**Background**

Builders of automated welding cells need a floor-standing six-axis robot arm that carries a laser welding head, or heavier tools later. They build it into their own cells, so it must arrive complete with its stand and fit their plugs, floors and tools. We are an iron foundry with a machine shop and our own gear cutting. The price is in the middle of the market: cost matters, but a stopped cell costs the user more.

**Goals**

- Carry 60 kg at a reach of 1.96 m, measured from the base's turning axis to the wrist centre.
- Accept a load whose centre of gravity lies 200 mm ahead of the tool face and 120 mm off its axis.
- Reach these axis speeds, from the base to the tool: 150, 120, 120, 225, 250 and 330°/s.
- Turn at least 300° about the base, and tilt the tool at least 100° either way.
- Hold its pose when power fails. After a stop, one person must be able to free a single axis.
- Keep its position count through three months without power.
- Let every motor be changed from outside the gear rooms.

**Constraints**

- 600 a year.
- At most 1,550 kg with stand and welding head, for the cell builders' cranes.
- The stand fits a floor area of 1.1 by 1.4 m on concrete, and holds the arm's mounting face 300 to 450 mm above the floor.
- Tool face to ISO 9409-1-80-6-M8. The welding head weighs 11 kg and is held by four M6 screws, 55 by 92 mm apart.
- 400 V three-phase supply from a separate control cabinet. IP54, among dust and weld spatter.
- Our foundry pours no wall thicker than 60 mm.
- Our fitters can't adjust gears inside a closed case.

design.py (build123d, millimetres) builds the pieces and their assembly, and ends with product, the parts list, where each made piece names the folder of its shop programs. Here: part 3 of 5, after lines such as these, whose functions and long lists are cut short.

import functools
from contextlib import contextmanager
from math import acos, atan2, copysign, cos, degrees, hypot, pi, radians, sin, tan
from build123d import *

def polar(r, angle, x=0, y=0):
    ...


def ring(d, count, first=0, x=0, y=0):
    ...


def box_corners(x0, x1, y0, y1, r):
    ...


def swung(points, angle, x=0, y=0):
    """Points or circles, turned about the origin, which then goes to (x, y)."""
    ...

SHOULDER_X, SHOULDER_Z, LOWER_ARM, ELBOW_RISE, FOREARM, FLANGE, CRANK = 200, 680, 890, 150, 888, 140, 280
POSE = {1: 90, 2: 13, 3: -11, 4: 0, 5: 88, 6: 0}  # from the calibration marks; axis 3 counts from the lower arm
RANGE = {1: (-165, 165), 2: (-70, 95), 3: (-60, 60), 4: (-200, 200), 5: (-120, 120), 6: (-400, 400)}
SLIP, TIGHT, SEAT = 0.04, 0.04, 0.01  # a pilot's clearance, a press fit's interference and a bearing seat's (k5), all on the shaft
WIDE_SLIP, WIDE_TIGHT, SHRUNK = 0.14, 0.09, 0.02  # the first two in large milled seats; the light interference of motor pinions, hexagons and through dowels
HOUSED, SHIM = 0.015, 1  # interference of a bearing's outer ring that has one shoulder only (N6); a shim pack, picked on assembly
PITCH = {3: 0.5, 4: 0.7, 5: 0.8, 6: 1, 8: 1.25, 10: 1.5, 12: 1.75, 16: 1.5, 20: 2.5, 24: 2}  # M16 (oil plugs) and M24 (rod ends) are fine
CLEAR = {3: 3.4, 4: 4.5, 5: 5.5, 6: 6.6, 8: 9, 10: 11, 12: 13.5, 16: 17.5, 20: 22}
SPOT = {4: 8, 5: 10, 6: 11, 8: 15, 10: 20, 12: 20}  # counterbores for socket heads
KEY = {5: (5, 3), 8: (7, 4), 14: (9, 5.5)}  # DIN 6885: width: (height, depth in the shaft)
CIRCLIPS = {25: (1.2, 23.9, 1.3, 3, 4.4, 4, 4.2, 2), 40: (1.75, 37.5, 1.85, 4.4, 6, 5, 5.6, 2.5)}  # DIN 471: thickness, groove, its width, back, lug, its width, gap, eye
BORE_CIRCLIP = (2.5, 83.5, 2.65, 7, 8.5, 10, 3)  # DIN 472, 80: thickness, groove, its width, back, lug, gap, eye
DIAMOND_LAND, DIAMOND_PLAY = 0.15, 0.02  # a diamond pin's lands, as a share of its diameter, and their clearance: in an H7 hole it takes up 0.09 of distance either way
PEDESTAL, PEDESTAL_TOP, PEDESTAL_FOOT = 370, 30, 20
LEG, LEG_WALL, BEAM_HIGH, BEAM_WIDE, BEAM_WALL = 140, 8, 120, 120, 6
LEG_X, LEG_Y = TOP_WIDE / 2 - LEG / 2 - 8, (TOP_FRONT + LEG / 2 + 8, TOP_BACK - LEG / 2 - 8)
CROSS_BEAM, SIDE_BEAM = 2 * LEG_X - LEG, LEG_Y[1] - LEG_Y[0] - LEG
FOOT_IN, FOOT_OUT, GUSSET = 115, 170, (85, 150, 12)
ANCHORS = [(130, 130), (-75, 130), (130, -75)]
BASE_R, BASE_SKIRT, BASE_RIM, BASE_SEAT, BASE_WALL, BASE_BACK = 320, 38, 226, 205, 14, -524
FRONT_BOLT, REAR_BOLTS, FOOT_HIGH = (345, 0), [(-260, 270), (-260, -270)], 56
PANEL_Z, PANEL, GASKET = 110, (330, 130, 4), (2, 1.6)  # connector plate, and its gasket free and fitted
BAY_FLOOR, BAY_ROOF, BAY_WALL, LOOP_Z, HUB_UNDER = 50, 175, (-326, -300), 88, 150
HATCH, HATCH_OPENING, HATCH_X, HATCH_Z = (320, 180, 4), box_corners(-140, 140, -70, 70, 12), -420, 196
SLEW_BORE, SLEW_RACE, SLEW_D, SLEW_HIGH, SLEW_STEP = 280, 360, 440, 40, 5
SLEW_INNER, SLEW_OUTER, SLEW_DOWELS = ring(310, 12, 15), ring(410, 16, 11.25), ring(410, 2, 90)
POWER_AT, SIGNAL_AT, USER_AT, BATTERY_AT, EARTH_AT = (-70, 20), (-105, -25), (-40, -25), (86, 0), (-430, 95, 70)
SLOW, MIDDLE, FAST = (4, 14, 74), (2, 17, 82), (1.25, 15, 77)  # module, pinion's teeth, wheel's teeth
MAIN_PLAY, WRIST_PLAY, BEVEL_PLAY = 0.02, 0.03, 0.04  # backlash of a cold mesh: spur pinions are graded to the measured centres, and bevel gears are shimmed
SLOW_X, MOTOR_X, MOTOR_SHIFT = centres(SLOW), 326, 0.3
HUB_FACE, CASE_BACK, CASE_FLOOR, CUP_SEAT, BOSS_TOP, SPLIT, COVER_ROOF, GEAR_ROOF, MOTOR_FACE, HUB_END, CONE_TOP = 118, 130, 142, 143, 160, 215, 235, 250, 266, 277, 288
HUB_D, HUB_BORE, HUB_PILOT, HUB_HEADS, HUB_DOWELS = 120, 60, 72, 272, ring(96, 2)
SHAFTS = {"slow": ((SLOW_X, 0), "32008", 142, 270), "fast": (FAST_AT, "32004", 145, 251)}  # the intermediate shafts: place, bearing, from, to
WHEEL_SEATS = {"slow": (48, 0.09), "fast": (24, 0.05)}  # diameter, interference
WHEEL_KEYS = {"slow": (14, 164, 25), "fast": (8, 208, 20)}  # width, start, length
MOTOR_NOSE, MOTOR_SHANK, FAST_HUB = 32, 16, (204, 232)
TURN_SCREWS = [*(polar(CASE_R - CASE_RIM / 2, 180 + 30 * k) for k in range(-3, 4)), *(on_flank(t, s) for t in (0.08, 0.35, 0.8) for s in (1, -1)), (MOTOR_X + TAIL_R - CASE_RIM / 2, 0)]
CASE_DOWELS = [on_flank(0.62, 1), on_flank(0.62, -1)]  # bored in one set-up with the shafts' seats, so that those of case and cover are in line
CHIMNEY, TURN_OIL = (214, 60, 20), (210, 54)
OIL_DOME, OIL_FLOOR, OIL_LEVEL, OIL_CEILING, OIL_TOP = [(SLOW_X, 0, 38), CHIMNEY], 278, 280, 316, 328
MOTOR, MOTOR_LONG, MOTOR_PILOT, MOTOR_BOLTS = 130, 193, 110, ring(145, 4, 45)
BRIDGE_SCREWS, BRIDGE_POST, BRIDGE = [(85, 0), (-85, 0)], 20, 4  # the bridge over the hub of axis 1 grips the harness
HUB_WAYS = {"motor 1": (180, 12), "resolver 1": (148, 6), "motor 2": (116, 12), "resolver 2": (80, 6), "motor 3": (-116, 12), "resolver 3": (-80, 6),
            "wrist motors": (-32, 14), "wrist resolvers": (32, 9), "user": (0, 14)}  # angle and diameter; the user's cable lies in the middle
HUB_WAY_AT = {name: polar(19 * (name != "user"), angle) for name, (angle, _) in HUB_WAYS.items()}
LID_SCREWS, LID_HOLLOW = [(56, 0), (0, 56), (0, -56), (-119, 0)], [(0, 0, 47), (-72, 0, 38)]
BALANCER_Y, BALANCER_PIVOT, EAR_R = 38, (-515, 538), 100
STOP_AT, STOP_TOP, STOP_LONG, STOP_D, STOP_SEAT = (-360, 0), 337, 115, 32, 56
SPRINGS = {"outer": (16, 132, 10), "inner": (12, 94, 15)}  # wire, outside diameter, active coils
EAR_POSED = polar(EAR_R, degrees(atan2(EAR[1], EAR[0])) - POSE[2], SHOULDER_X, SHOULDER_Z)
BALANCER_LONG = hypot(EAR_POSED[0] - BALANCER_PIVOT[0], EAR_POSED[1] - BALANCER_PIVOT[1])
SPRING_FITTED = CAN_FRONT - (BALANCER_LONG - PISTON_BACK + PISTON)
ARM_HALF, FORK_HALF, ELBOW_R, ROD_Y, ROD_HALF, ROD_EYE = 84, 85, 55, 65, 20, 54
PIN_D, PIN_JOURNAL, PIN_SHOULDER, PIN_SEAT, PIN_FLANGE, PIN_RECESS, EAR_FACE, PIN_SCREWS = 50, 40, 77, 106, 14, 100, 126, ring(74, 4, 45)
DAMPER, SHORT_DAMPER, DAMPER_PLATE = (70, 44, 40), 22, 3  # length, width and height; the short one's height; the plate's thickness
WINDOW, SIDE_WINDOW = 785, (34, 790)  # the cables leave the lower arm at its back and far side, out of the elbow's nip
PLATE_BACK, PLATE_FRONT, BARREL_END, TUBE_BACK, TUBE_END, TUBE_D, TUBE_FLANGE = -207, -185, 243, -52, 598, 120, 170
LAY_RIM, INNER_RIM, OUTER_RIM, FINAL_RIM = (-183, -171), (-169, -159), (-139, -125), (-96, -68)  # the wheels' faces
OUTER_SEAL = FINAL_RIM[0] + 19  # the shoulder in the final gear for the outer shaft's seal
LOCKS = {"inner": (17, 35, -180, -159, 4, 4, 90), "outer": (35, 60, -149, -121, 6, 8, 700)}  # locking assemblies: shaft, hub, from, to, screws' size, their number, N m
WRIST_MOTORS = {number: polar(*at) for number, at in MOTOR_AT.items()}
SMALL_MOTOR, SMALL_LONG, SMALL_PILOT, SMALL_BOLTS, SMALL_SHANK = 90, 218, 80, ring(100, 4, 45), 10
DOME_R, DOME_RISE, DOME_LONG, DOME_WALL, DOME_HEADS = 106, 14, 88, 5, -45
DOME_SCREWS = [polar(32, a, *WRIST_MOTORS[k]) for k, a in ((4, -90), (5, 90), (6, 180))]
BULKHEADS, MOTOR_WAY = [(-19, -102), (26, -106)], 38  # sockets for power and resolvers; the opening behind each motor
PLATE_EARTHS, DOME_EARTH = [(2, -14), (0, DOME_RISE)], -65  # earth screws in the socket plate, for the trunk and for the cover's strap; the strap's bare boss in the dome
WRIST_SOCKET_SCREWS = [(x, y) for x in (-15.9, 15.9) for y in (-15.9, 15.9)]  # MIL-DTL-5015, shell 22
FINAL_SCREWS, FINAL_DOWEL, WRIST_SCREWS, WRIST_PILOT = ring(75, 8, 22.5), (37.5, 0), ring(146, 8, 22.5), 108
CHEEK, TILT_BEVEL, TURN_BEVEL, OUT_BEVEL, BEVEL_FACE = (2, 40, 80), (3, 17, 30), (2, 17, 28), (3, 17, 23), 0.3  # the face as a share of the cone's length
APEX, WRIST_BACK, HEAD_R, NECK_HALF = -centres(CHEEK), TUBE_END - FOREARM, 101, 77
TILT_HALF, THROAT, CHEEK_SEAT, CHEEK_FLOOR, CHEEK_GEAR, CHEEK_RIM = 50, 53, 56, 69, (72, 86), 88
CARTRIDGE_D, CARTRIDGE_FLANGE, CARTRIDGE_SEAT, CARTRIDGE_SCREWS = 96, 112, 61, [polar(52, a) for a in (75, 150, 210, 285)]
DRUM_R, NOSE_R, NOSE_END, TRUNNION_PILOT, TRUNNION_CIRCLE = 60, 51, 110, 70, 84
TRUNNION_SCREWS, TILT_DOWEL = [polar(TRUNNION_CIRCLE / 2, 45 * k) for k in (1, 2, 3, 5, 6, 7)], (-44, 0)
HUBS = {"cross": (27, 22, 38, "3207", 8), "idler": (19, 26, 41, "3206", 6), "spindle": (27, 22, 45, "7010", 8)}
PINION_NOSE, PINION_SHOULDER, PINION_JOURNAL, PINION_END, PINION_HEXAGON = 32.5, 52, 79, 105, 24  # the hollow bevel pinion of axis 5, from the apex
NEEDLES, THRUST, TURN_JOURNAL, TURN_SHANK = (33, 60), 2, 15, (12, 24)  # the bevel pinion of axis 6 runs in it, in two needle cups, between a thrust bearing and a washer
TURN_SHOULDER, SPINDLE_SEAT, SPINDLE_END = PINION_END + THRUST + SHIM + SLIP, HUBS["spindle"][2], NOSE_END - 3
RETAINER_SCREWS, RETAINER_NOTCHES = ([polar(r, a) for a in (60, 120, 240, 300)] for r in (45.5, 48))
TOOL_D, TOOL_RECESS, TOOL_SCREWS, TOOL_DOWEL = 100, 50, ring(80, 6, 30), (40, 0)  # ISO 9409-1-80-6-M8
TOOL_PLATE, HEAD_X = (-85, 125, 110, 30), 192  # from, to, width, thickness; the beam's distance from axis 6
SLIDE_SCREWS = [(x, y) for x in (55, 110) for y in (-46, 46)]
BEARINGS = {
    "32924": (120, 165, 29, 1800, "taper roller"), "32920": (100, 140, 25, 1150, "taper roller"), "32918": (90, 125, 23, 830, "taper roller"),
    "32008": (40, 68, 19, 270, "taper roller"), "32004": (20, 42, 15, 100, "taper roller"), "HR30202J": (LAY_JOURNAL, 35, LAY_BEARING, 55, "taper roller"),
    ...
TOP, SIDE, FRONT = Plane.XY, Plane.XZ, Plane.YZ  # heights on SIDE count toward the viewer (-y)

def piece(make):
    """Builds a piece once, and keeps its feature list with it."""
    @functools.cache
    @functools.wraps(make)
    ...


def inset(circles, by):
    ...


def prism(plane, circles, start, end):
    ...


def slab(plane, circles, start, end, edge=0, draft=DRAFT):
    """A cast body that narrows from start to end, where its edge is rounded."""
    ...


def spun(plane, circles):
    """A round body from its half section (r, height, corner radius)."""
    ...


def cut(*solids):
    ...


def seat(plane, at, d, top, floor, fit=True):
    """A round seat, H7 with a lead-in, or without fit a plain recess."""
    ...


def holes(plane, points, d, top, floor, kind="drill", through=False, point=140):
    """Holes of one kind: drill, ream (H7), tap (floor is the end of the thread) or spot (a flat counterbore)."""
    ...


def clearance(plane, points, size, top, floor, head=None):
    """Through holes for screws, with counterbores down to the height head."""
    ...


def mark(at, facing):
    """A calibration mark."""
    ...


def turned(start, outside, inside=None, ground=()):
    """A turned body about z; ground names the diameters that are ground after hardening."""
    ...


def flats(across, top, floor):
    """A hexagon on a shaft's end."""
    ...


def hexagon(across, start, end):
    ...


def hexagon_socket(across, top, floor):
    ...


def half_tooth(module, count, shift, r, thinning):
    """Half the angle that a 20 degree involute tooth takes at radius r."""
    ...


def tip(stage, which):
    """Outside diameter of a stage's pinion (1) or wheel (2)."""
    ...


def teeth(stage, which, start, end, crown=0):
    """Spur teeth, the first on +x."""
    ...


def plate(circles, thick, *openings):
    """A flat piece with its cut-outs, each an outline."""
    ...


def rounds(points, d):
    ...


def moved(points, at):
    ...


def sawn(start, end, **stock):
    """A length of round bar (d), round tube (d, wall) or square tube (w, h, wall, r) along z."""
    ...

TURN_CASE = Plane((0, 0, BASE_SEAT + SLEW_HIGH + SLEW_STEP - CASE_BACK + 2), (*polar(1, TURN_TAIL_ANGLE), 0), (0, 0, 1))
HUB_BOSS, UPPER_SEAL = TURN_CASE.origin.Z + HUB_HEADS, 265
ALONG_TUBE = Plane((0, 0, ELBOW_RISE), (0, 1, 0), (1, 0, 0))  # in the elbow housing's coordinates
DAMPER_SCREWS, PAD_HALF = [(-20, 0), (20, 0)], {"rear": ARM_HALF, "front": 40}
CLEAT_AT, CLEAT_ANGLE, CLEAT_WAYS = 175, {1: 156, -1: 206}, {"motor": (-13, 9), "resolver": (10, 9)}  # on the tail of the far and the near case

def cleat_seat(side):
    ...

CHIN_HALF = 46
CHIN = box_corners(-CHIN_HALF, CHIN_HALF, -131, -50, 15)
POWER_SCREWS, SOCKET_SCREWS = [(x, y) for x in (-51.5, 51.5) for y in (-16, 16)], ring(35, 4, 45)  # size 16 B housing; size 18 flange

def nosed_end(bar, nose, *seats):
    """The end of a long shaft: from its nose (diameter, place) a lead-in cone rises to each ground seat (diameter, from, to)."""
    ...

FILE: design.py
OUTER_BACK, OUTER_END, INNER_END = -156, FOREARM + APEX - PINION_JOURNAL, FOREARM + APEX - TURN_SHOULDER
INNER_PIN = INNER_END - TURN_SHANK[1] + 8
OUTER_TRACK, INNER_TRACK = (OUTER_SEAL - 16, OUTER_SEAL + 6), (INNER_RIM[1] + 2, OUTER_BACK + 12)  # under the lip seals: hardened and plunge-ground


@piece
def make_outer_shaft():
    deep = PINION_END - PINION_JOURNAL
    with BuildPart() as shaft:
        sawn(OUTER_BACK, OUTER_END, d=36, wall=7)
        nosed_end(36, (31, OUTER_BACK), (35 - SEAT, OUTER_BACK + 5, OUTER_TRACK[1]))
        holes(TOP, [(0, 0)], PINION_HEXAGON + 0.5, OUTER_END, OUTER_END - deep - 8, point=118)
        hexagon_socket(PINION_HEXAGON, OUTER_END, OUTER_END - deep - 1)
        holes(TOP, [(0, 0)], 24, OUTER_BACK, OUTER_BACK + 3, "ream")  # lip seal
    return shaft.part


@piece
def make_inner_shaft():
    back = PLATE_FRONT - 11
    with BuildPart() as shaft:
        sawn(back, INNER_END, d=18)
        nosed_end(18, (15, back), (17 - SEAT, back + 2, INNER_RIM[1]), (17.9, *INNER_TRACK))
        holes(TOP, [(0, 0)], TURN_SHANK[0], INNER_END, INNER_END - TURN_SHANK[1] - 2, "ream")
        holes(FRONT, [(0, INNER_PIN)], 4, 9, -9, through=True)
    return shaft.part


def hexagon_end(hub, steps, inside=None, ground=()):
    """A turned shaft that begins with the hexagon and the end screw's thread for a bevel gear."""
    across, nose, bearing_face, _, size = HUBS[hub]
    start = nose + 0.5
    turned(start, [(round(across / cos(pi / 6) - 0.2, 1), bearing_face + 0.5), *steps], inside, ground)
    holes(TOP, [(0, 0)], size, start, nose + 2 * size + 1, "tap")
    flats(across, start, bearing_face)


def bearing_end(hub):
    _, _, start, number, _ = HUBS[hub]
    return start + BEARINGS[number][2]


def bevel_shaft(hub, which):
    """A spur gear of a cheek, in one piece with the shaft that carries its bevel gear."""
    d = BEARINGS[HUBS[hub][3]][0]
    hexagon_end(hub, [(d + SEAT, bearing_end(hub)), (d + 8, CHEEK_GEAR[0]), (tip(CHEEK, which), CHEEK_GEAR[1])], ground=(d + SEAT,))


@piece
def make_cheek_pinion():
    with BuildPart() as pinion:
        bevel_shaft("cross", 1)
        teeth(CHEEK, 1, *CHEEK_GEAR)
    return pinion.part


IDLER_TURN = 180 / OUT_BEVEL[1] * (1 - OUT_BEVEL[2] % 2)


@piece
def make_idler_gear():
    with BuildPart() as gear:
        bevel_shaft("idler", 2)
        holes(TOP, ring(TRUNNION_CIRCLE, 8, IDLER_TURN), 20, CHEEK_GEAR[1], CHEEK_GEAR[0], through=True)  # the way to the trunnion's screws
        teeth(CHEEK, 2, *CHEEK_GEAR)
    return gear.part


@piece
def make_tilt_gear():
    with BuildPart() as gear:
        turned(TILT_HALF - 5, [(TRUNNION_PILOT - SLIP, TILT_HALF), (100 + SEAT, CHEEK_FLOOR + SHIM), (107, CHEEK_GEAR[0]), (tip(CHEEK, 2), CHEEK_GEAR[1])], [(58, CHEEK_GEAR[1])],
               ground=(TRUNNION_PILOT - SLIP, 100 + SEAT))
        clearance(TOP, TRUNNION_SCREWS, 6, CHEEK_GEAR[1], TILT_HALF, 80)
        holes(TOP, [TILT_DOWEL], 8, TILT_HALF, TILT_HALF + 11, "ream")
        teeth(CHEEK, 2, *CHEEK_GEAR)
    return gear.part


@piece
def make_trunnion():
    with BuildPart() as trunnion:
        turned(HUBS["idler"][2], [(TRUNNION_PILOT - SLIP, TILT_HALF), (100 + SEAT, CHEEK_FLOOR), (107, CHEEK_FLOOR + 2)], [(62 - HOUSED, bearing_end("idler")), (55, CHEEK_FLOOR + 2)], ground=(100 + SEAT,))
        clearance(TOP, TRUNNION_SCREWS, 6, CHEEK_FLOOR + 2, TILT_HALF, 65)
    return trunnion.part


@piece
def make_cartridge():
    with BuildPart() as cartridge:
        turned(HUBS["cross"][2], [(CARTRIDGE_D - SLIP, CARTRIDGE_SEAT), (CARTRIDGE_FLANGE, CHEEK_FLOOR)], [(72 - HOUSED, bearing_end("cross")), (64, CHEEK_FLOOR)])
        clearance(TOP, CARTRIDGE_SCREWS, 4, CHEEK_FLOOR, CARTRIDGE_SEAT)
    return cartridge.part

@piece
def make_pilot_sleeve():
    """Centres the wrist on the tube, and holds the bevel pinions' bearing against its shoulder."""
    with BuildPart() as sleeve:
        turned(TUBE_END - 8, [(WRIST_PILOT - WIDE_SLIP, TUBE_END + 7), (71.5, OUTER_END - SHIM)], [(63, OUTER_END - SHIM)])
    return sleeve.part


@piece
def make_tool_flange():
    with BuildPart() as flange:
        hexagon_end("spindle", [(50 + SEAT, SPINDLE_END), (55, FLANGE - 14), (TOOL_D, FLANGE)], [(0, FLANGE - 6), (TOOL_RECESS, FLANGE)], ground=(50 + SEAT, 55))
        holes(TOP, TOOL_SCREWS, 8, FLANGE, FLANGE - 14, "tap", through=True)
        holes(TOP, [TOOL_DOWEL], 8, FLANGE, FLANGE - 9, "ream")
        mark((TOOL_D / 2, 0, FLANGE - 9), (1, 0, 0))
        for at in RETAINER_NOTCHES:
            seat(TOP, at, 15, FLANGE, FLANGE - 15, fit=False)  # the way to the retainer's screws
    return flange.part


SPACERS = (bearing_end("spindle"), SPINDLE_END - BEARINGS["7010"][2])


@piece
def make_inner_spacer():
    with BuildPart() as spacer:
        turned(SPACERS[0], [(58, SPACERS[1])], [(50.2, SPACERS[1])])
    return spacer.part


@piece
def make_outer_spacer():
    with BuildPart() as spacer:
        turned(SPACERS[0], [(79.8, SPACERS[1])], [(72, SPACERS[1])])
    return spacer.part


@piece
def make_retainer():
    with BuildPart() as retainer:
        turned(SPINDLE_END + SHIM, [(80 - SLIP, NOSE_END), (2 * NOSE_R + 2, NOSE_END + 13)], [(72, NOSE_END + 10), (58, NOSE_END + 13)])
        clearance(TOP, RETAINER_SCREWS, 5, NOSE_END + 13, NOSE_END, NOSE_END + 7)
        mark((NOSE_R + 1, 0, NOSE_END + 8), (1, 0, 0))
    return retainer.part


REAR_OUTLINE = [(0, DOME_RISE, DOME_R), (-CHIN_HALF - 6, -86, -6), *CHIN[:2], (CHIN_HALF + 6, -86, -6)]


@piece
def make_socket_plate():
    """It is plated and not painted, so that the earth terminals and the sockets' shells bear on metal."""
    with BuildPart() as wall:
        plate(REAR_OUTLINE, 4, *rounds(DOME_SCREWS, CLEAR[5]), *rounds(WRIST_MOTORS.values(), MOTOR_WAY), *rounds(BULKHEADS[:1], 35.5), *rounds(BULKHEADS[1:], 16.3))
        holes(TOP, moved(WRIST_SOCKET_SCREWS, BULKHEADS[0]), 3, 4, 0, "tap", through=True)
        holes(TOP, PLATE_EARTHS, 6, 4, 0, "tap", through=True)
    return wall.part


@piece
def make_cover_gasket():
    with BuildPart() as sheet:
        plate(REAR_OUTLINE, GASKET[0], *rounds(DOME_SCREWS, 12), *rounds(WRIST_MOTORS.values(), MOTOR_WAY), box_corners(6 - CHIN_HALF, CHIN_HALF - 6, -124, -80, 8), box_corners(-16, 32, -52, 28, 8))
    return sheet.part


@piece
def make_motor_gasket():
    with BuildPart() as sheet:
        plate([(0, 0, MOTOR_WAY / 2 + 6)], GASKET[0], [(0, 0, MOTOR_WAY / 2)])
    return sheet.part


# ================================================================ dampers and tool holder
DAMPER_OUTLINE = box_corners(-DAMPER[0] / 2, DAMPER[0] / 2, -DAMPER[1] / 2, DAMPER[1] / 2, 6)


@piece
def make_damper_plate():
    with BuildPart() as backing:
        plate(DAMPER_OUTLINE, DAMPER_PLATE, *rounds(DAMPER_SCREWS, CLEAR[6]))
    return backing.part


def rubber_block(high):
    """It stands on its plate, with a well for each screw's head."""
    with BuildPart() as block:
        add(slab(TOP, inset(DAMPER_OUTLINE, 0.5), DAMPER_PLATE, high, 3, 1))
        with Locations(*[(*at, high) for at in DAMPER_SCREWS]):
            Hole(SPOT[6] / 2)
    return block.part


@piece
def make_damper():
    return rubber_block(DAMPER[2])


@piece
def make_short_damper():
    return rubber_block(SHORT_DAMPER)


@piece
def make_tool_plate():
    """A length of flat bar along z; the flange lies on its +x face."""
    start, end, wide, thick = TOOL_PLATE
    with BuildPart() as holder:
        sawn(start, end, w=thick, h=wide, r=0)
        seat(FRONT, (0, 0), TOOL_RECESS, thick / 2, thick / 2 - 6)
        holes(FRONT, [(-TOOL_DOWEL[0], 0)], 8, thick / 2, thick / 2 - 12, "ream")
        clearance(FRONT, TOOL_SCREWS, 8, -thick / 2, thick / 2, thick / 2 - 18)
        holes(FRONT, [(y, x) for x, y in SLIDE_SCREWS], 6, -thick / 2, 18 - thick / 2, "tap")
    return holder.part


@piece
def make_centring_ring():
    with BuildPart() as centring:
        turned(0, [(TOOL_RECESS - SLIP, 11.5)], [(38, 11.5)])
    return centring.part


# ================================================================ bought parts, drawn simply to their sizes
def collar(bore, d, start, end):
    return spun(TOP, box_corners(bore / 2, d / 2, start, end, 0))


def simple(adds, cuts=()):
    with BuildPart() as part:
        add(list(adds))
        if cuts:
            cut(*cuts)
    return part.part


@piece
def make_screw(size, length):  # ISO 4762
    head, key = {3: (5.5, 2.5), 4: (7, 3), 5: (8.5, 4), 6: (10, 5), 8: (13, 6), 10: (16, 8), 12: (18, 10), 20: (30, 17)}[size]
    half = [(0, -length), (size / 2 - 0.6, -length), (size / 2, 0.6 - length), (size / 2, 0), (head / 2, 0), (head / 2, size * 0.9), (head * 0.44, size), (0, size)]
    return simple([spun(TOP, [(r, z, 0) for r, z in half])], [hexagon(key, size * 0.45, size)])


@piece
def make_dowel(d, length):  # ISO 8734, hardened, and spring pins
    return simple([spun(TOP, [(0, 0, 0), (d * 0.4, 0, 0), (d / 2, d / 10, 0), (d / 2, length - d / 10, 0), (d * 0.4, length, 0), (0, length, 0)])])


@piece
def make_diamond_pin(d, length):
    """Its lower half is a dowel. The upper half is relieved to two lands, on +y and -y."""
    r, land, half = (d - DIAMOND_PLAY) / 2, DIAMOND_LAND * d / 2, length / 2
    crest = (r**2 - land**2) ** 0.5
    body = [(0, 0), (d * 0.4, 0), (d / 2, d / 10), (d / 2, half), (r, half), (r, length - d / 10), (d * 0.4, length), (0, length)]
    relief = [(land, crest, 0), (0.35 * d, 0, 0), (land, -crest, 0), (land, -d, 0), (d, -d, 0), (d, d, 0), (land, d, 0)]
    return simple([spun(TOP, [(x, z, 0) for x, z in body])], [prism(TOP, swung(relief, turn), half, length) for turn in (0, 180)])


@piece
def make_ring(bore, d, long):  # washers, shims, spacers, bushes, needle cups and caps
    return simple([collar(bore, d, 0, long)])


@piece
def make_circlip(shaft):
    thick, groove_d, _, back, lug, wide, gap, eye = CIRCLIPS[shaft]
    inner, across = groove_d / 2, (gap + wide) / 2
    with BuildPart() as clip:
        with BuildSketch():
            with Locations((0, 0.2 * back)):
                Circle(inner + 0.8 * back)
            with Locations((-across, -0.6 * inner), (across, -0.6 * inner)):
                Rectangle(wide, inner + lug, align=(Align.CENTER, Align.MAX))
            Circle(inner + lug, mode=Mode.INTERSECT)
            Circle(inner, mode=Mode.SUBTRACT)
            Rectangle(gap, inner + 2 * lug, align=(Align.CENTER, Align.MAX), mode=Mode.SUBTRACT)
            with Locations(*[(x, -((inner + lug - eye) ** 2 - across**2) ** 0.5) for x in (-across, across)]):
                Circle(eye / 2, mode=Mode.SUBTRACT)
        extrude(amount=thick)
    return clip.part


@piece
def make_bore_circlip():
    thick, groove_d, _, back, lug, gap, eye = BORE_CIRCLIP
    outer = groove_d / 2
    reach, across = outer - lug + eye, gap / 2 + eye
    turn = 90 - degrees(acos(across / reach))
    with BuildPart() as clip:
        with BuildSketch():
            Circle(outer + back)
            with Locations((0, -0.2 * back)):
                Circle(outer - 0.8 * back, mode=Mode.SUBTRACT)
            with Locations(*[Rot(0, 0, side * turn) * Pos(-side * gap / 4, -outer) for side in (1, -1)]):
                Rectangle(2 * eye + gap / 2, 2 * lug)
            Circle(outer, mode=Mode.INTERSECT)
            Rectangle(gap, groove_d, align=(Align.CENTER, Align.MAX), mode=Mode.SUBTRACT)
            with Locations(*[polar(reach, side * turn - 90) for side in (1, -1)]):
                Circle(eye / 2, mode=Mode.SUBTRACT)
        extrude(amount=thick)
    return clip.part


@piece
def make_o_ring(bore, cord):
    with BuildPart() as rubber:
        Torus((bore + cord) / 2, cord / 2)
    return rubber.part


@piece
def make_hub_grommet(gripping):
    ways = [Pos(*HUB_WAY_AT[name]) * collar(0, d, -8, 3) for name, (_, d) in HUB_WAYS.items()] if gripping else [collar(0, HUB_BORE - 6, -8, 3)]
    return simple([collar(0, HUB_BORE + (2.2 if gripping else 1), -8, 0), collar(0, HUB_BORE + 10, 0, 3)], ways)


@piece
def make_earth_terminal():
    return simple([collar(0, 12, 0, 0.8), prism(TOP, box_corners(0, 11, -1.7, 1.7, 0), 0, 0.8), prism(FRONT, [(0, 2.5, 2.45)], 10.2, 21.5)], [collar(0, 6.4, 0, 0.8), prism(FRONT, [(0, 2.5, 1.8)], 15, 21.5)])


@piece
def make_key(wide, long):  # DIN 6885 A
    with BuildPart() as parallel:
        with BuildSketch():
            SlotOverall(long, wide)
        extrude(amount=KEY[wide][0])
        chamfer(parallel.edges().filter_by(Axis.Z, reverse=True), 0.3)
    return parallel.part


@piece
def make_oil_plug():  # DIN 908
    return simple([collar(0, 16, -12, 0), collar(0, 21, 0, 3)], [hexagon(8, -4.5, 3)])


@piece
def make_breather():  # its dipstick ends 5 under the cold level
    return simple([collar(0, 4, OIL_LEVEL - OIL_TOP - 6.5, -12), collar(0, 16, -12, 0), hexagon(22, 0, 8), collar(0, 20, 8, 16)])


@piece
def make_nut(size, across, thick):
    return simple([hexagon(across, 0, thick)], [collar(0, size, 0, thick)])


@piece
def make_rod_end(ball):
    race = SIDE * Solid.make_sphere(17.75 + 0.03 * (not ball))
    if ball:
        return simple([race & prism(SIDE, [(0, 0, 20)], -10, 10)], [prism(SIDE, [(0, 0, 12.5)], -10, 10)])
    return simple([prism(SIDE, [(0, 0, 32)], -8.5, 8.5), collar(0, 24, 26, 94)], [race])


@piece
def make_anchor():  # the part that stands above the floor
    return simple([collar(0, 20, 0, PEDESTAL_FOOT + 34), collar(0, 37, PEDESTAL_FOOT, PEDESTAL_FOOT + 3), hexagon(30, PEDESTAL_FOOT + 3, PEDESTAL_FOOT + 21)])


@piece
def make_bearing_ring(number, outer):
    """The balls or rollers are drawn as one band on the inner ring"""
    bore, d, wide, _, kind = BEARINGS[number]
    r, high = bore / 2, (d - bore) / 2
    with BuildPart() as race:
        with BuildSketch(Plane.XZ):
            if kind == "taper roller":  # the cup's back lies on z = 0
                corners = [(0.68, 0), (1, 0), (1, 0.78), (0.875, 0.78)] if outer else [(0, 0.04), (0.26, 0.04), (0.3, 0.2), (0.712, 0.14), (0.867, 0.76), (0.42, 0.86), (0.42, 1), (0, 1)]
                Polygon(*[(r + a * high, b * wide) for a, b in corners], align=None)
            else:
                with Locations((r + high * (0.84 if outer else 0.16), wide / 2)):
                    Rectangle(0.32 * high, wide)
                with Locations(*[(r + high / 2, wide * t) for t in ((0.27, 0.73) if "double" in kind or "spherical" in kind else (0.5,))]):
                    Circle(0.25 * high + 0.04 * outer, mode=Mode.SUBTRACT if outer else Mode.ADD)
        revolve(axis=Axis.Z)
    return race.part


@piece
def make_slewing_ring(outer):
    with BuildPart() as race:
        balls = spun(TOP, [(SLEW_RACE / 2, (SLEW_HIGH + SLEW_STEP) / 2, 10 + 0.04 * outer)])
        if outer:
            add(collar(SLEW_RACE + 2, SLEW_D, SLEW_STEP, SLEW_HIGH + SLEW_STEP) - balls)
            clearance(TOP, SLEW_OUTER, 12, SLEW_STEP, SLEW_HIGH + SLEW_STEP, SLEW_STEP + 13)
            holes(TOP, SLEW_DOWELS, 10, SLEW_HIGH + SLEW_STEP, SLEW_HIGH + SLEW_STEP - 16, "ream")  # its maker jig-bores these H7, within 0.05 of their places about the raceway
        else:
            add([collar(SLEW_BORE, SLEW_RACE - 2, 0, SLEW_HIGH), balls])
            holes(TOP, SLEW_INNER, 12, 0, SLEW_HIGH, "tap", through=True)
    return race.part


@piece
def make_seal(shaft, d, wide):  # DIN 3760 A; the air side lies on z = 0
    corners = [(0.25, 0), (1, 0), (1, 1), (0.78, 1), (0.78, 0.28), (0.42, 0.28), (0.42, 0.9), (0.2, 0.9), (0, 0.72), (0.25, 0.3)]
    return simple([Solid.revolve(Face(Wire.make_polygon([(shaft / 2 + a * (d - shaft) / 2, 0, b * wide) for a, b in corners])), 360, Axis.Z)])


def bevel_teeth(stage, which, nose, back):
    """A bevel gear along +z from its apex; back lists the corners (r, z) of its hub or shank, and nose is the height of its inner face."""
    module, count = stage[0], stage[which]
    cone, slant = atan2(count, stage[3 - which]), module * hypot(stage[1], stage[2]) / 2
    along, out, toe = Vector(sin(cone), 0, cos(cone)), Vector(cos(cone), 0, -sin(cone)), 1 - BEVEL_FACE
    virtual = count / cos(cone)
    radius = module * virtual / 2

    def flank(side, height):
        x, y = polar(radius + height * module, side * half_tooth(module, virtual, 0, radius + height * module, BEVEL_PLAY / 2))
        return along * slant + out * (x - radius) + Vector(0, y, 0)
    heel = [flank(1, h) for h in (-1.5, -0.5, 0, 0.5, 1)] + [flank(-1, h) for h in (1, 0.5, 0, -0.5, -1.5)]
    tooth = Solid.make_loft([Wire.make_polygon([p * share for p in heel]) for share in (1, toe)], ruled=True)
    root = along * slant - out * 1.3 * module
    large, small = root * 1.008, root * (toe - 0.008)
    behind = large - out * module / 2
    corners = [(0, nose or small.Z), *[(small.X, nose)] * bool(nose), (small.X, small.Z), (large.X, large.Z), (behind.X, behind.Z), *back, (0, back[-1][1])]
    revolve(Face(Wire.make_polygon([(r, 0, z) for r, z in corners])), Axis.Z)
    add([Rot(0, 0, 360 * k / count) * tooth for k in range(count)])


@piece
def make_bevel_wheel(stage, which, hub):
    across, nose, bearing_face, number, _ = HUBS[hub]
    r, end = BEARINGS[number][0] / 2 + 4, bearing_face - SHIM
    with BuildPart() as wheel:
        bevel_teeth(stage, which, nose, [(r, end - 0.5), (r, end)])
        cut(hexagon(across - SHRUNK, 10, end))
    return wheel.part


@piece
def make_tilt_bevel_pinion():
    r = (BEARINGS["3207"][0] + SEAT) / 2
    with BuildPart() as pinion:
        bevel_teeth(TILT_BEVEL, 1, PINION_NOSE, [(21, PINION_SHOULDER - 2), (21, PINION_SHOULDER), (r, PINION_SHOULDER), (r, PINION_JOURNAL)])
        add(hexagon(PINION_HEXAGON + SHRUNK, PINION_JOURNAL, PINION_END))
        cut(collar(0, 21 - TIGHT, 0, NEEDLES[1] + 12), collar(0, TURN_JOURNAL + 1, 0, PINION_END))
    return pinion.part


@piece
def make_turn_bevel_pinion():
    back, journal, shank = PINION_NOSE - THRUST, TURN_JOURNAL / 2, (TURN_SHANK[0] + TIGHT) / 2
    with BuildPart() as pinion:
        bevel_teeth(TURN_BEVEL, 1, 0, [(13.8, back), (journal, back), (journal, TURN_SHOULDER), (shank, TURN_SHOULDER), (shank, TURN_SHOULDER + TURN_SHANK[1])])
        cut(prism(FRONT, [(0, FOREARM + APEX - INNER_PIN, 2)], -7, 7))
    return pinion.part


@piece
def make_locking_assembly(which):
    """Its screws draw two cones together, which grip shaft and hub; drawn tightened, as one ring"""
    shaft, hub, start, end, size, count, _ = LOCKS[which]
    heads = [Pos(*at, start) * Rot(180, 0, 0) * make_screw(size, 16) for at in ring((shaft + hub) / 2, count)]
    return simple([collar(shaft - SEAT - SHRUNK, hub + SHRUNK, start, end), *heads])


# servo motors, from the flange's face back along +z: square, length, pilot, bolts, bolt size, shaft, its length, its bore
MOTORS = {"main": (MOTOR, MOTOR_LONG, MOTOR_PILOT, MOTOR_BOLTS, 8, 32, MOTOR_NOSE, MOTOR_SHANK), "wrist": (SMALL_MOTOR, SMALL_LONG, SMALL_PILOT, SMALL_BOLTS, 6, 19, PLATE_FRONT - PLATE_BACK, SMALL_SHANK)}


@piece
def make_motor_case(kind):
    side, long, pilot, bolts, size, shaft, _, _ = MOTORS[kind]
    half, flat = side / 2 - 5, side * 0.17 - (kind == "wrist") * 4
    body = [(half, flat, 5), (flat, half, 5), (-flat, half, 5), (-half, flat, 5), (-half, -flat, 5), (-flat, -half, 5), (flat, -half, 5), (half, -flat, 5)]
    with BuildPart() as case:
        add([prism(TOP, box_corners(-side / 2, side / 2, -side / 2, side / 2, side / 10), 0, 12), prism(TOP, body, 12, long), collar(0, pilot - SLIP, -2.5, 0)])
        if kind == "main":  # terminal box, with keyed sockets for power and resolver
            add([prism(TOP, box_corners(-128, -50, -38, 38, 10), long - 45, long), *(Pos(-100, y) * collar(0, d, long - 70, long - 45) for y, d in ((-17, 26), (17, 20)))])
        else:
            add([Pos(x, 0) * collar(0, 14, long, long + 10) for x in (-9, 9)])
        cut(collar(0, 0.78 * side, 14, long - 16), collar(0, shaft + 0.1, -3, long - 6))
        add(collar(shaft + 4, 0.78 * side, long - 52, long - 34))  # the brake's magnet
        clearance(TOP, bolts, size, 12, 0)
        holes(TOP, motor_taps(kind), 5, long, long - 12, "spot")
    return case.part


def motor_taps(kind):
    return LID_SCREWS if kind == "main" else ring(64, 4)


@piece
def make_motor_part(kind, which):
    side, long, _, _, _, shaft, nose, bore = MOTORS[kind]
    if which == "rotor":
        return simple([collar(0, shaft, -nose, long - 6.1), collar(0, shaft + 6, 14.1, 24), collar(0, 0.44 * side, 24, long - 70), collar(0, shaft + 6, long - 70, long - 58.1), collar(0, shaft + 2, long - 52.9, long - 28.1)],
                      [collar(0, bore, -nose, 10)])
    return simple([{"stator": collar(0.46 * side, 0.78 * side, 20, long - 66), "brake disc": collar(shaft + 0.06, 0.7 * side, long - 58, long - 53), "resolver": collar(shaft + 0.06, 0.45 * side, long - 28, long - 16.1)}[which]])


@piece
def make_power_socket():
    return simple([prism(TOP, box_corners(-56.5, 56.5, -21.5, 21.5, 4), 0, 4), prism(TOP, box_corners(-46, 46, -21, 21, 4), 4, 29), prism(TOP, box_corners(-41, 41, -16, 16, 2), -16, 0)],
                  [prism(TOP, box_corners(-42, 42, -17, 17, 2), 18, 29), *(Pos(*at) * collar(0, CLEAR[4], 0, 4) for at in POWER_SCREWS)])


@piece
def make_round_socket():
    return simple([prism(TOP, box_corners(-16.5, 16.5, -16.5, 16.5, 3), 0, 3), collar(0, 24, -14, 18)], [collar(0, 19, 8, 18), *(Pos(*at) * collar(0, CLEAR[3], 0, 3) for at in SOCKET_SCREWS)])


@piece
def make_button_cap():
    return simple([collar(8, 10, -PANEL[2], 0), slab(TOP, [(0, 0, 6.5)], 0, 4, 2)], [collar(0, 8, 0, 2)])


@piece
def make_battery():
    return simple([prism(TOP, box_corners(-33, 33, -28, 28, 6), 0, 20), prism(TOP, [(-42, 0, 6), (42, 0, 6)], 0, 2)], [Pos(x, 0) * collar(0, CLEAR[3], 0, 2) for x in (-42, 42)])


@piece
def make_bulkhead_socket():  # with its plug
    return simple([collar(0, 16, -8, 0), hexagon(20, 0, 5), collar(0, 21, 7, 20), collar(0, 17, 5, 42)])


@piece
def make_wrist_power_socket():  # with its plug, whose shell clamps the cable
    return simple([prism(TOP, box_corners(-20.6, 20.6, -20.6, 20.6, 4), 0, 3), collar(0, 35, -14, 44), collar(0, 39, 9, 28), collar(0, 26, 44, 58)], [Pos(*at) * collar(0, CLEAR[3], 0, 3) for at in WRIST_SOCKET_SCREWS])


@piece
def make_cable_cleat():
    ways = [prism(SIDE, [(*at, HUB_WAYS[name + " 2"][1] / 2)], -10, 10) for name, at in CLEAT_WAYS.items()]
    return simple([prism(SIDE, box_corners(-23, 17, 0, 18, 3), -8, 8)], [collar(0, CLEAR[6], 0, 18), collar(0, SPOT[6], 13, 18), *ways])


# the grommets that grip the cables in the lower arm's windows: diameter, length, place, and each cable's way
ARM_GROMMETS = {"rear": (56, 20, Plane((-3, 0, WINDOW), (0, 1, 0), (-1, 0, 0)).location, {"wrist motors": -11, "wrist resolvers": 12}),
                "side": (40, 14, Plane((SIDE_WINDOW[0], ARM_HALF - 17, SIDE_WINDOW[1]), (1, 0, 0), (0, 1, 0)).location, {"user": 0})}


@piece
def make_arm_grommet(which):
    d, long, _, ways = ARM_GROMMETS[which]
    return simple([collar(0, d + 1, 0, long)], [collar(0, d - 6, 0, long - 8), *(Pos(x, 0) * collar(0, HUB_WAYS[name][1], 0, long) for name, x in ways.items())])


HOLDER_EYE = Pos(10, -70, 78) * Rot(0, 0, -30) * Rot(0, 90, 0)


@piece
def make_hose_holder():
    return simple([collar(0, 10, -13, 0), hexagon(16, 0, 10), collar(0, 14, 10, 84), prism(TOP, [(0, 0, 9), (20, -50, 7)], 72, 84), HOLDER_EYE * collar(0, 62, -14, 14)], [HOLDER_EYE * collar(0, 46, -30, 30)])


@piece
def make_head_part(which):
    """The laser welding head, from the tool flange, with z upward."""
    under = -TOOL_PLATE[3]
    block = lambda x0, x1, half, z0, z1: prism(TOP, box_corners(x0, x1, -half, half, 5), z0, z1)
    barrel = lambda x, d, z0, z1: Pos(x, 0) * collar(0, d, z0, z1)
    if which == "slide":
        return simple([block(-20, 124, 54, under - 10, under), block(-6, 126, 36, -112, under - 10), block(116, HEAD_X - 38, 24, -80, -44)],
                      [Pos(*at) * collar(0, CLEAR[6], under - 10, under) for at in SLIDE_SCREWS])
    return simple({
        "sensor": [block(2, 110, 34, -256, -112), prism(FRONT, [(0, -240, 6)], -62, 4), prism(FRONT, [(0, -192, 8)], -16, 4)],
        "gas arm": [barrel(64, 14, -322, -256), block(56, 130, 12, -286, -268), prism(FRONT, [(0, -315, 9)], 54, HEAD_X), barrel(HEAD_X + 2, 26, -328, -300), Pos(HEAD_X + 2, 0) * slab(TOP, [(0, 0, 7)], -328, -372, draft=4)],
        "optics": [block(HEAD_X - 38, HEAD_X + 34, 36, -90, 38), barrel(HEAD_X, 48, 38, 76), barrel(HEAD_X, 36, 76, 150), barrel(HEAD_X, 16, 150, 190)],
        "drawer": [barrel(HEAD_X, 96, -112, -90)],
        "nozzle": [Pos(HEAD_X, 0) * slab(TOP, [(0, 0, 34)], -112, -160, draft=20), barrel(HEAD_X, 42, -192, -160)],
        "camera": [block(HEAD_X + 34, HEAD_X + 92, 28, -84, 116), block(HEAD_X + 82, HEAD_X + 136, 22, -42, 80)],
        "plug": [block(HEAD_X + 38, HEAD_X + 86, 22, 116, 174)],
    }[which])


@piece
def make_outer_spring():
    return spring("outer")


@piece
def make_inner_spring():
    return spring("inner")


def spring(which):
    wire, d, _ = SPRINGS[which]
    return simple([collar(d - 2 * wire, d, 0, SPRING_FITTED)])


# ================================================================ where the links stand
BASE = Location((0, 0, PEDESTAL), (0, 0, -POSE[1]))
SHOULDER = BASE * Rot(0, 0, POSE[1])
AXIS_2 = SHOULDER * Pos(SHOULDER_X, 0, SHOULDER_Z)
LOWER = AXIS_2 * Rot(0, POSE[2], 0)
CRANKED = AXIS_2 * Rot(0, POSE[2] + POSE[3], 0)
ROD = CRANKED * Pos(-CRANK, -ROD_Y, 0) * Rot(0, -POSE[3], 0)
UPPER = LOWER * Pos(0, 0, LOWER_ARM) * Rot(0, POSE[3], 0)
BARREL = UPPER * ALONG_TUBE.location
REAR = BARREL * Pos(0, 0, PLATE_BACK - SMALL_LONG - GASKET[1] - 4)
TUBE = BARREL * Rot(0, 0, POSE[4])
WRIST = UPPER * Pos(FOREARM, 0, ELBOW_RISE) * Rot(POSE[4], 0, 0)
TILT = WRIST * Rot(0, POSE[5], 0)
NOSE = TILT * FRONT.location
SPINDLE = NOSE * Rot(0, 0, POSE[6])
TOOL = TILT * Rot(POSE[6], 0, 0) * Pos(FLANGE, 0, 0) * Rot(0, -90, 0)  # z points back up into the wrist
FAR = Plane((0, 0, 0), (1, 0, 0), (0, 1, 0)).location  # z toward the far side
NEAR, FLIP = SIDE.location, Rot(180, 0, 0)
CAN = SHOULDER * Pos(BALANCER_PIVOT[0], BALANCER_Y, BALANCER_PIVOT[1]) * Rot(0, degrees(atan2(EAR_POSED[0] - BALANCER_PIVOT[0], EAR_POSED[1] - BALANCER_PIVOT[1])), 0)
PULL = CAN * Pos(0, 0, BALANCER_LONG)

# ================================================================ the list of copies, in their order of assembly
PLACES, BOUGHT, BODIES, JOINS, JOINTS, COUPLES, BENCH = {}, {}, {"ground": []}, [], [], [], [[]]


def point(frame, x=0, y=0, z=0):
    return list((frame * Pos(x, y, z)).position)


def way(frame, x=0, y=0, z=1):
    return list(((frame * Pos(x, y, z)).position - frame.position).normalized())


def up(frame, z):
    return frame * Pos(0, 0, z)


def copy_of(name, body, place):
    PLACES.setdefault(name, []).append(place)
    BODIES.setdefault(body, []).append(f"{name}-{len(PLACES[name])}")
    return BODIES[body][-1]


def step(copies, come=None, travel=0):
    BENCH[-1].append({"put": copies, **({"from": come, "travel": travel} if come else {})})


def by_way_of(*moves):
    """Gives the last step a path of straight moves (direction, length), from its place outward."""
    BENCH[-1][-1]["path"] = [list(Vector(direction) * length) for direction, length in moves]


def put(name, body, place, come=None, travel=0, **joins):
    """One copy, the way it comes from, and its joins: press=, weld= name the other copies."""
    this = copy_of(name, body, place)
    step([this], come, travel)
    JOINS.extend([this, other, kind] for kind, others in joins.items() for other in ([others] if isinstance(others, str) else others))
    return this


def put_all(name, body, places, come, travel, **joins):
    copies = [copy_of(name, body, place) for place in places]
    step(copies, come, travel)
    JOINS.extend([this, other, kind] for kind, other in joins.items() for this in copies)
    return copies


@contextmanager
def aside(name, come=None, travel=0):
    """A group that is built aside and then put in."""
    BENCH.append([])
    yield
    steps = BENCH.pop()
    BENCH[-1].append({"group": name, "steps": steps})
    step(["@" + name], come, travel)


def buy(name, sold_as, make, *sizes, **facts):
    BOUGHT[name] = (functools.partial(make, *sizes), {"bought": sold_as, **facts})
    return name


def bought(name):
    return BOUGHT[name][0]()


def thread(d, start, end, male=True):
    return {"male": male, "d": d, "pitch": PITCH[d], "from": list(start), "to": list(end)}


def screws(size, length, body, frame, points, head, side=1, well=5):
    """All are class 12.9, and go in with thread locker."""
    name = buy(f"Screw M{size}x{length}", f"ISO4762 M{size}x{length}", make_screw, size, length, finish="zinc steel")
    return put_all(name, body, [frame * Pos(x, y, head) * Rot(90 - 90 * side, 0, 0) for x, y in points], way(frame, z=side), length + well)


def dowels(d, length, body, frame, points, start, host, side=1, well=0):
    name = buy(f"Dowel {d}x{length}", f"hardened dowel pin ISO 8734 {d} x {length}", make_dowel, d, length, material="bearing steel 100Cr6", finish="ground steel")
    put_all(name, body, [frame * Pos(x, y, start) for x, y in points], way(frame, z=side), length + well, press=host)


def locating_pins(d, length, body, frame, points, face, host, side=1):
    """A dowel that locates, and a diamond pin that only clocks: its lands stand across the line between the two."""
    (x0, y0), (x1, y1) = points
    dowels(d, length, body, frame, [(x0, y0)], face - length / 2, host, side)
    name = buy(f"Diamond pin {d}x{length}", f"hardened diamond locating pin {d} x {length}", make_diamond_pin, d, length, material="bearing steel 100Cr6", finish="ground steel")
    place = frame * Pos(x1, y1, face) * Rot(0, 0, degrees(atan2(y1 - y0, x1 - x0))) * Rot(90 - 90 * side, 0, 0)
    put(name, body, up(place, -length / 2), way(place), length, press=host)


def key(d, wide, start, long, body, frame, shaft):
    name = buy(f"Key {wide}x{long}", f"parallel key DIN6885 A {wide} x {KEY[wide][0]} x {long}, steel C45", make_key, wide, long, material="steel C45", finish="steel")
    put(name, body, frame * Pos(d / 2 - KEY[wide][1], 0, start + long / 2) * Rot(0, 90, 0), way(frame, 1, 0, 0), 12, press=shaft)


def bearing_rings(number, place, outer_body, inner_body):
    bore, d, wide, grams, kind = BEARINGS[number]
    cup = 0.28 if kind == "taper roller" else 0.5  # the outer ring's share of the mass
    return [copy_of(buy(f"Bearing {number} {which} ring", f"{kind} bearing {number}, {bore} x {d} x {wide}", make_bearing_ring, number, which == "outer",
                        material="bearing steel 100Cr6", finish="ground steel", grams=round(grams * share)), body, place)
            for which, body, share in (("outer", outer_body, cup), ("inner", inner_body, 1 - cup))]


def fit_ring(ring_copy, host, come, travel):
    """The cup or the cone of a taper roller bearing, pressed home by itself, so that no force goes through the rollers."""
    step([ring_copy], come, travel)
    pressed(ring_copy, host)


def bearing(number, place, outer_body, inner_body, come=None, travel=0, housing=None, shaft=None):
    rings = bearing_rings(number, place, outer_body, inner_body)
    step(rings, come, travel)
    for this, other in zip(rings, (housing, shaft)):
        if other:
            pressed(this, other)
    return rings


def pressed(one, other):
    JOINS.append([one, other, "press"])


def shim(bore, d, body, place, come, travel):
    name = buy(f"Shim {bore}x{d}", f"pack of setting shims {bore} x {d}", make_ring, bore + 0.1, d - 0.1, SHIM, material="steel", finish="steel")
    put(name, body, place, come, travel)


def o_ring(outside, cord, height, body, frame, side, **joins):
    bore = outside - 2 * cord
    put(buy(f"O-ring {bore}x{cord}", f"ORING {bore}x{cord}", make_o_ring, bore, cord, material="rubber NBR", finish="black rubber"), body, up(frame, height), way(frame, z=side), 45, **joins)


# Oil fills the three main gear cases and the elbow; the wrist runs in grease, renewed through its plugs and under its two covers.
# The flat joints of these rooms are closed with anaerobic flange sealant, a film that isn't drawn
def seal(shaft, d, wide, body, place, come, travel, housing=None):
    name = buy(f"Seal {shaft}x{d}", f"rotary shaft seal {shaft} x {d} x {wide}, type A, nbr", make_seal, shaft, d, wide, material="rubber NBR", finish="black rubber")
    return put(name, body, place, come, travel, **({"press": housing} if housing else {}))


def circlip(shaft, body, place, come, pin):
    sold_as = "shaft circlip DIN 471 {} x {}, groove {} x {}".format(shaft, *CIRCLIPS[shaft])
    put(buy(f"Circlip {shaft}", sold_as, make_circlip, shaft, material="spring steel", finish="blackened steel", flexible=True), body, place, come, 7, snap=pin)


def oil_plugs(body, frame, points, head, side=1, name=None):
    washer = buy("Sealing ring", "flat sealing ring DIN 7603 16 x 20 x 1.5, copper, for M16", make_ring, 16.2, 20, 1.5, material="copper, annealed", finish="copper")
    name = name or buy("Oil plug", "screw plug DIN908 M16x1.5, steel, hexagon socket 8", make_oil_plug, material="steel", finish="zinc steel", threads=[thread(16, (0, 0, 0), (0, 0, -12))])
    faces = [frame * Pos(x, y, head) * Rot(90 - 90 * side, 0, 0) for x, y in points]
    put_all(washer, body, faces, way(frame, z=side), 20)
    put_all(name, body, [up(face, 1.5) for face in faces], way(frame, z=side), 20)


def hinge(name, on, moves, frame, **more):
    JOINTS.append({"name": name, "type": "hinge", "on": on, "moves": moves, "at": point(frame), "axis": way(frame), **more})


def axis(number, on, moves, frame):
    hinge(f"axis {number}", on, moves, frame, range=[end - POSE[number] for end in RANGE[number]])


def meshed(wheel, frame, stage):
    """A pinion's place, turned so that its teeth fall into the wheel's gaps, and its turns for one of the wheel."""
    across = abs(Vector(way(wheel)).dot(Vector(way(frame)))) < 0.5
    contact = wheel.position + Vector(way(wheel)) * stage[1] + Vector(way(frame)) * stage[2] if across else (wheel.position + frame.position) / 2
    angles = [(lambda p: degrees(atan2(p.Y, p.X)))((place.inverse() * Pos(contact)).position) for place in (wheel, frame)]
    sense = round(Vector(way(wheel, *polar(1, angles[0] + 90), 0)).dot(Vector(way(frame, *polar(1, angles[1] + 90), 0))))
    turn = angles[1] + (180 - sense * angles[0] * stage[2]) / stage[1]
    return frame * Rot(0, 0, turn % (360 / stage[1])), sense * stage[2] / stage[1]


# The wrist is coupled: the train of axis 5 passes through axis 4, and that of axis 6 through axes 4 and 5. Each shaft is listed with the gear that leads to its own axis.
def geared(body, on, frame, between, drive, ratio):
    hinge(body, on, body, frame)
    COUPLES.append({"follows": body, "drive": drive, "ratio": ratio, "between": between})


RATING = {"main": "AC servo motor 3.5 kW, 13 N m, 400 V 9 A, with shaft seal, 24 V brake and resolver", "wrist": "AC servo motor 1.7 kW, 5.5 N m, 400 V 3.9 A, with shaft seal, 24 V brake and resolver"}
MOTOR_GRAMS = {"main": (6200, 5000, 3000, 300, 200), "wrist": (2400, 2200, 1100, 120, 80)}
DRIVEN_BY = {}


def motor(number, kind, body, place, pinion_name, pinion_place):
    """A motor with its pinion; gives the pinion's copy."""
    rotor, long = f"motor {number}", MOTORS[kind][1]
    owners = [body, body, rotor, rotor, rotor]
    looks = [("case", "#c4c4bc paint" if kind == "main" else "#a9a9a1 paint"), ("stator", "copper"), ("rotor", "steel"), ("brake disc", "blackened steel"), ("resolver", "brass")]
    o_ring(MOTORS[kind][2], 2, -3.25, body, place, 1)  # squeezed to 1.5 under the pilot
    with aside(rotor, way(place), 80):
        parts = []
        for (which, finish), grams, owner in zip(looks, MOTOR_GRAMS[kind], owners):
            maker = (make_motor_case, kind) if which == "case" else (make_motor_part, kind, which)
            taps = {"threads": [thread(5, (*at, long), (*at, long - 12), False) for at in motor_taps(kind)]} if which == "case" else {}
            parts.append(copy_of(buy(f"{kind.title()} motor {which}", RATING[kind], *maker, material="steel", finish=finish, grams=grams, **taps), owner, place))
        step(parts)
        pinion = put(pinion_name, rotor, pinion_place, way(place, z=-1), 40, press=parts[2])
    DRIVEN_BY[number] = [parts[0], parts[2]]
    screws(MOTORS[kind][4], 25, body, place, MOTORS[kind][3], 12)
    return pinion

# Nothing is adjusted inside a case. Its centre distances are measured once it is bored (on axis 1 from the slewing bearing's axis), and its wheels over balls.
# Both pinion shafts are ground in grades of tooth thickness, 0.01 apart, and picked to give MAIN_PLAY. Only the motor's mesh is set, from outside.
def cover_cups(case, cover, cups):
    """In what covers a case: the shims that set the bearings of the intermediate shafts, then the cups."""
    for at, number, _, end in SHAFTS.values():
        shim(BEARINGS[number][1] - 7, BEARINGS[number][1], "shoulder", case * Pos(*at, end), way(case, z=-1), 90)
    for cup in cups:
        fit_ring(cup, cover, way(case, z=-1), 90)


def main_shafts(number, case, host, gear_place, output):
    """The two intermediate shafts of a main axis, and after them output(); gives the bearing rings that the cover holds, and what the motor meshes with."""
    out, slow, fast = way(case), f"slow shaft {number}", f"fast shaft {number}"
    (slow_at, *_), (fast_at, *_) = SHAFTS.values()
    slow_place, slow_ratio = meshed(gear_place, case * Pos(*slow_at), SLOW)
    fast_place, fast_ratio = meshed(slow_place, case * Pos(*fast_at), MIDDLE)
    (slow_low, slow_high), (fast_low, fast_high) = ([bearing_rings(size, end, "shoulder", body) for end in (up(place, first), up(place, last) * FLIP)]
                                                    for (_, size, first, last), place, body in zip(SHAFTS.values(), (slow_place, fast_place), (slow, fast)))
    for cup, _ in (slow_low, fast_low):
        fit_ring(cup, host, out, 90)
    with aside(f"shafts {number}", out, 130):  # the slow wheel lies between the fast shaft's wheel and lower cone, so both shafts are lowered together, in mesh
        slow_shaft = put("Slow shaft", slow, slow_place)
        key(WHEEL_SEATS["slow"][0], *WHEEL_KEYS["slow"], slow, slow_place, slow_shaft)
        slow_wheel = put("Slow wheel", slow, slow_place, way(case, z=-1), 60, press=slow_shaft)
        fit_ring(slow_low[1], slow_shaft, way(case, z=-1), 25)
        with aside(fast, way(case, fast_at[0] - slow_at[0], fast_at[1] - slow_at[1], 0), 50):
            fast_shaft = put("Fast shaft", fast, fast_place)
            key(WHEEL_SEATS["fast"][0], *WHEEL_KEYS["fast"], fast, fast_place, fast_shaft)
            fast_wheel = put("Fast wheel", fast, fast_place, out, 60, press=fast_shaft)
            fit_ring(fast_high[1], fast_shaft, out, 20)
            fit_ring(fast_low[1], fast_shaft, way(case, z=-1), 20)
    cups = [*output(), slow_high[0], fast_high[0]]
    fit_ring(slow_high[1], slow_shaft, out, 60)
    drive = {1: ("axis 1", -slow_ratio), 2: ("axis 2", slow_ratio), 3: ("crank", -slow_ratio)}[number]  # the gear of axis 1 stands still
    geared(slow, "shoulder", up(slow_place, 200), [slow_shaft, f"Output gear-{number}"], *drive)
    geared(fast, "shoulder", up(fast_place, 200), [fast_shaft, slow_wheel], slow, fast_ratio)
    return cups, (fast_place, fast_wheel)


def main_motor(number, case, fast_place, fast_wheel):
    place, ratio = meshed(fast_place, case * Pos(MOTOR_X, 0), FAST)
    flange = case * Pos(MOTOR_X, 0, MOTOR_FACE) * Rot(0, 0, 90 * (number == 1))
    pinion = motor(number, "main", "shoulder", flange, "Motor pinion", place)
    geared(f"motor {number}", "shoulder", up(flange, 80), [pinion, fast_wheel], f"fast shaft {number}", ratio)
    put("Motor lid", "shoulder", up(flange, MOTOR_LONG), way(case), 20)
    screws(5, 16, "shoulder", flange, LID_SCREWS, MOTOR_LONG + 9)
    return flange


def pivot(frame, body, host, ring_copy):
    with aside(f"pivot {len(PLACES.get('Pivot pin', [])) + 1}", way(frame), 90):
        pin = put("Pivot pin", body, frame)
        shim(PIN_JOURNAL, PIN_D, body, up(frame, PIN_SHOULDER), way(frame, z=-1), 40)
    pressed(ring_copy, pin)
    screws(8, 20, body, frame, PIN_SCREWS, PIN_SEAT + 6)
    cap = buy("Sealing cap", "sealing cap 100 x 5, rubber on steel", make_ring, 0, PIN_RECESS + 0.4, 5, material="rubber NBR", finish=WHITE, grams=90)
    put(cap, body, up(frame, EAR_FACE - 5.5), way(frame), 15, press=host)  # its 1 mm coat of rubber is squeezed by a fifth; it is drawn solid
    return pin


WHITE, UPWARD, DOWNWARD = "#e2e1d8 paint", [0, 0, 1], [0, 0, -1]
PANEL_PLACE = BASE * Plane((BASE_BACK - GASKET[1], 0, PANEL_Z), (0, -1, 0), (-1, 0, 0)).location
HATCH_PLACE = BASE * Pos(HATCH_X, 0, HATCH_Z + GASKET[1]) * Rot(0, 0, 90)
UNDER_LID = up(HATCH_PLACE, HATCH[2] - 12) * FLIP  # on the ends of its standoffs
GLAND = BASE * Plane((BAY_WALL[1], 0, LOOP_Z), (0, 0, 1), (1, 0, 0)).location
EARTH, BRIDGE_TOP = BASE * Pos(*EARTH_AT) * Rot(0, 0, 170), HUB_BOSS + BRIDGE_POST + BRIDGE
TRUNK_EARTH, STRAP_EARTH = (REAR * Pos(*at) * Rot(0, 0, turn) * FLIP for at, turn in zip(PLATE_EARTHS, (-90, 0)))
COVER_EARTH = REAR * Pos(0, DOME_RISE, DOME_EARTH - GASKET[1]) * Rot(0, 0, 160)
RUBBER = {"material": "rubber NBR", "finish": "black rubber"}
MOTOR_PLACES = {}


def squeeze_limit(body, cover, points, side):
    put_all(buy("Washer M6", "ISO7089 M6", make_ring, 6.4, 12, GASKET[1]), body, [cover * Pos(*at, -GASKET[1] * (side > 0)) for at in points], way(cover, z=side), 20)


def gasket(name, body, cover, points, side=1):
    """Flat rubber under a cover, drawn at its free thickness, and the washers at the screws that limit its squeeze"""
    put(name, body, up(cover, -GASKET[0] * (side > 0)), way(cover, z=side), 20)
    squeeze_limit(body, cover, points, side)


def earth_screw(body, place, travel):
    put(buy("Earth terminal", "earth terminal with a toothed ring for M6, crimped on 2.5 mm2", make_earth_terminal, material="copper, tinned", finish="tin"), body, place, way(place), travel)
    screws(6, 12, body, place, [(0, 0)], 0.8, well=travel - 10)


def build_pedestal():
    top = put("Pedestal top", "ground", Pos(0, 0, PEDESTAL - PEDESTAL_TOP))
    corners = [Pos(x, y) * Rot(0, 0, 90 * k) for k, (x, y) in enumerate([(LEG_X, LEG_Y[1]), (-LEG_X, LEG_Y[1]), (-LEG_X, LEG_Y[0]), (LEG_X, LEG_Y[0])])]
    legs = put_all("Pedestal leg", "ground", [up(corner, PEDESTAL_FOOT) for corner in corners], DOWNWARD, 50, weld=top)
    level, flush = PEDESTAL - PEDESTAL_TOP - BEAM_HIGH / 2, (LEG - BEAM_WIDE) / 2
    for y, ends in zip(LEG_Y, (legs[2:], legs[:2])):
        put("Cross beam", "ground", Pos(-CROSS_BEAM / 2, y + copysign(flush, y), level) * FRONT.location, DOWNWARD, 350, weld=[top, *ends])
    for x, ends in ((LEG_X, legs[::3]), (-LEG_X, legs[1:3])):
        put("Side beam", "ground", Pos(x + copysign(flush, x), LEG_Y[1] - LEG / 2, level) * NEAR, DOWNWARD, 350, weld=[top, *ends])
    for corner, leg in zip(corners, legs):
        foot = put("Foot plate", "ground", corner, DOWNWARD, 50, weld=leg)
        for turn in (Rot(0, 0, 0), Rot(0, 0, 90)):
            put("Gusset", "ground", corner * turn * Pos(LEG / 2, GUSSET[2] / 2, PEDESTAL_FOOT) * NEAR, way(corner * turn, 1, 0, 0), 110, weld=[leg, foot])
    anchor = buy("Anchor", "bonded floor anchor M20 with washer and nut", make_anchor, material="steel", finish="zinc steel")
    put_all(anchor, "ground", [corner * Pos(*at) for corner in corners for at in ANCHORS], UPWARD, 40)
    put_all("Guide sleeve", "ground", [BASE * Pos(*at) for at in REAR_BOLTS], UPWARD, 20, press=top)


def build_turntable():
    case, gear_place = SHOULDER * TURN_CASE.location, up(BASE, TURN_CASE.origin.Z)
    turntable = put("Turntable", "shoulder", case)
    oil_plugs("shoulder", case, [(MOTOR_X + 30, 0)], CASE_BACK - 3, -1)
    seal(HUB_D, 150, 12, "shoulder", up(case, CUP_SEAT), UPWARD, 90, turntable)
    locating_pins(10, 30, "shoulder", case, CASE_DOWELS, SPLIT, turntable)

    def output():
        put("Output gear", "ground", gear_place, UPWARD, 170)
        return []
    cups, last = main_shafts(1, case, turntable, gear_place, output)
    with aside("shoulder housing", UPWARD, 100):
        housing = put("Shoulder housing", "shoulder", SHOULDER)
        seal(HUB_D, 150, 12, "shoulder", up(case, UPPER_SEAL) * FLIP, DOWNWARD, 60, housing)
        put("Stop pin", "shoulder", SHOULDER * Pos(*STOP_AT, STOP_TOP), DOWNWARD, 70, press=housing)
        cover_cups(case, housing, cups)
    breather = buy("Breather", "breather plug M16x1.5 with filter and oil dipstick, hexagon 22", make_breather, material="steel", finish="zinc steel", threads=[thread(16, (0, 0, 0), (0, 0, -12))])
    oil_plugs("shoulder", case, [TURN_OIL], OIL_TOP, name=breather)
    screws(12, 90, "shoulder", case, TURN_SCREWS, CASE_BACK + 15, -1)
    locating_pins(10, 30, "shoulder", case, SLEW_DOWELS, CASE_BACK - 2, turntable, -1)
    sold_as = "sealed four-point slewing bearing 280 x 440 x 45, static moment 40 kN m, preloaded, centring bore true to 0.01"
    taps = [thread(12, (*at, 0), (*at, SLEW_HIGH), False) for at in SLEW_INNER]
    with aside("slewing bearing", DOWNWARD, 60):  # the disc goes onto the gear, whose collar stands on the anvil; the mesh is then tried all round, before the unit meets the base
        step([copy_of(buy("Slewing outer ring", sold_as, make_slewing_ring, True, material="bearing steel", finish="blackened steel", grams=14000), "shoulder", up(case, BASE_SEAT - TURN_CASE.origin.Z)),
              copy_of(buy("Slewing inner ring", sold_as, make_slewing_ring, False, material="bearing steel", finish="blackened steel", grams=12500, threads=taps), "ground", up(BASE, BASE_SEAT))])
        put("Centring disc", "ground", gear_place, DOWNWARD, 60, press=["Slewing inner ring-1", "Output gear-1"])
    screws(12, 45, "shoulder", case, SLEW_OUTER, CASE_BACK - 2 - SLEW_HIGH + 13, -1)
    cleat = buy("Cable cleat", "hinged twin cable cleat for 12 and 6 mm, M6", make_cable_cleat, material="PA6", finish="black plastic")
    for place in (SHOULDER * cleat_seat(side).location for side in (1, -1)):
        put(cleat, "shoulder", place, way(place), 10)
        screws(6, 25, "shoulder", place, [(0, 0)], 13)
    MOTOR_PLACES[1] = main_motor(1, case, *last)
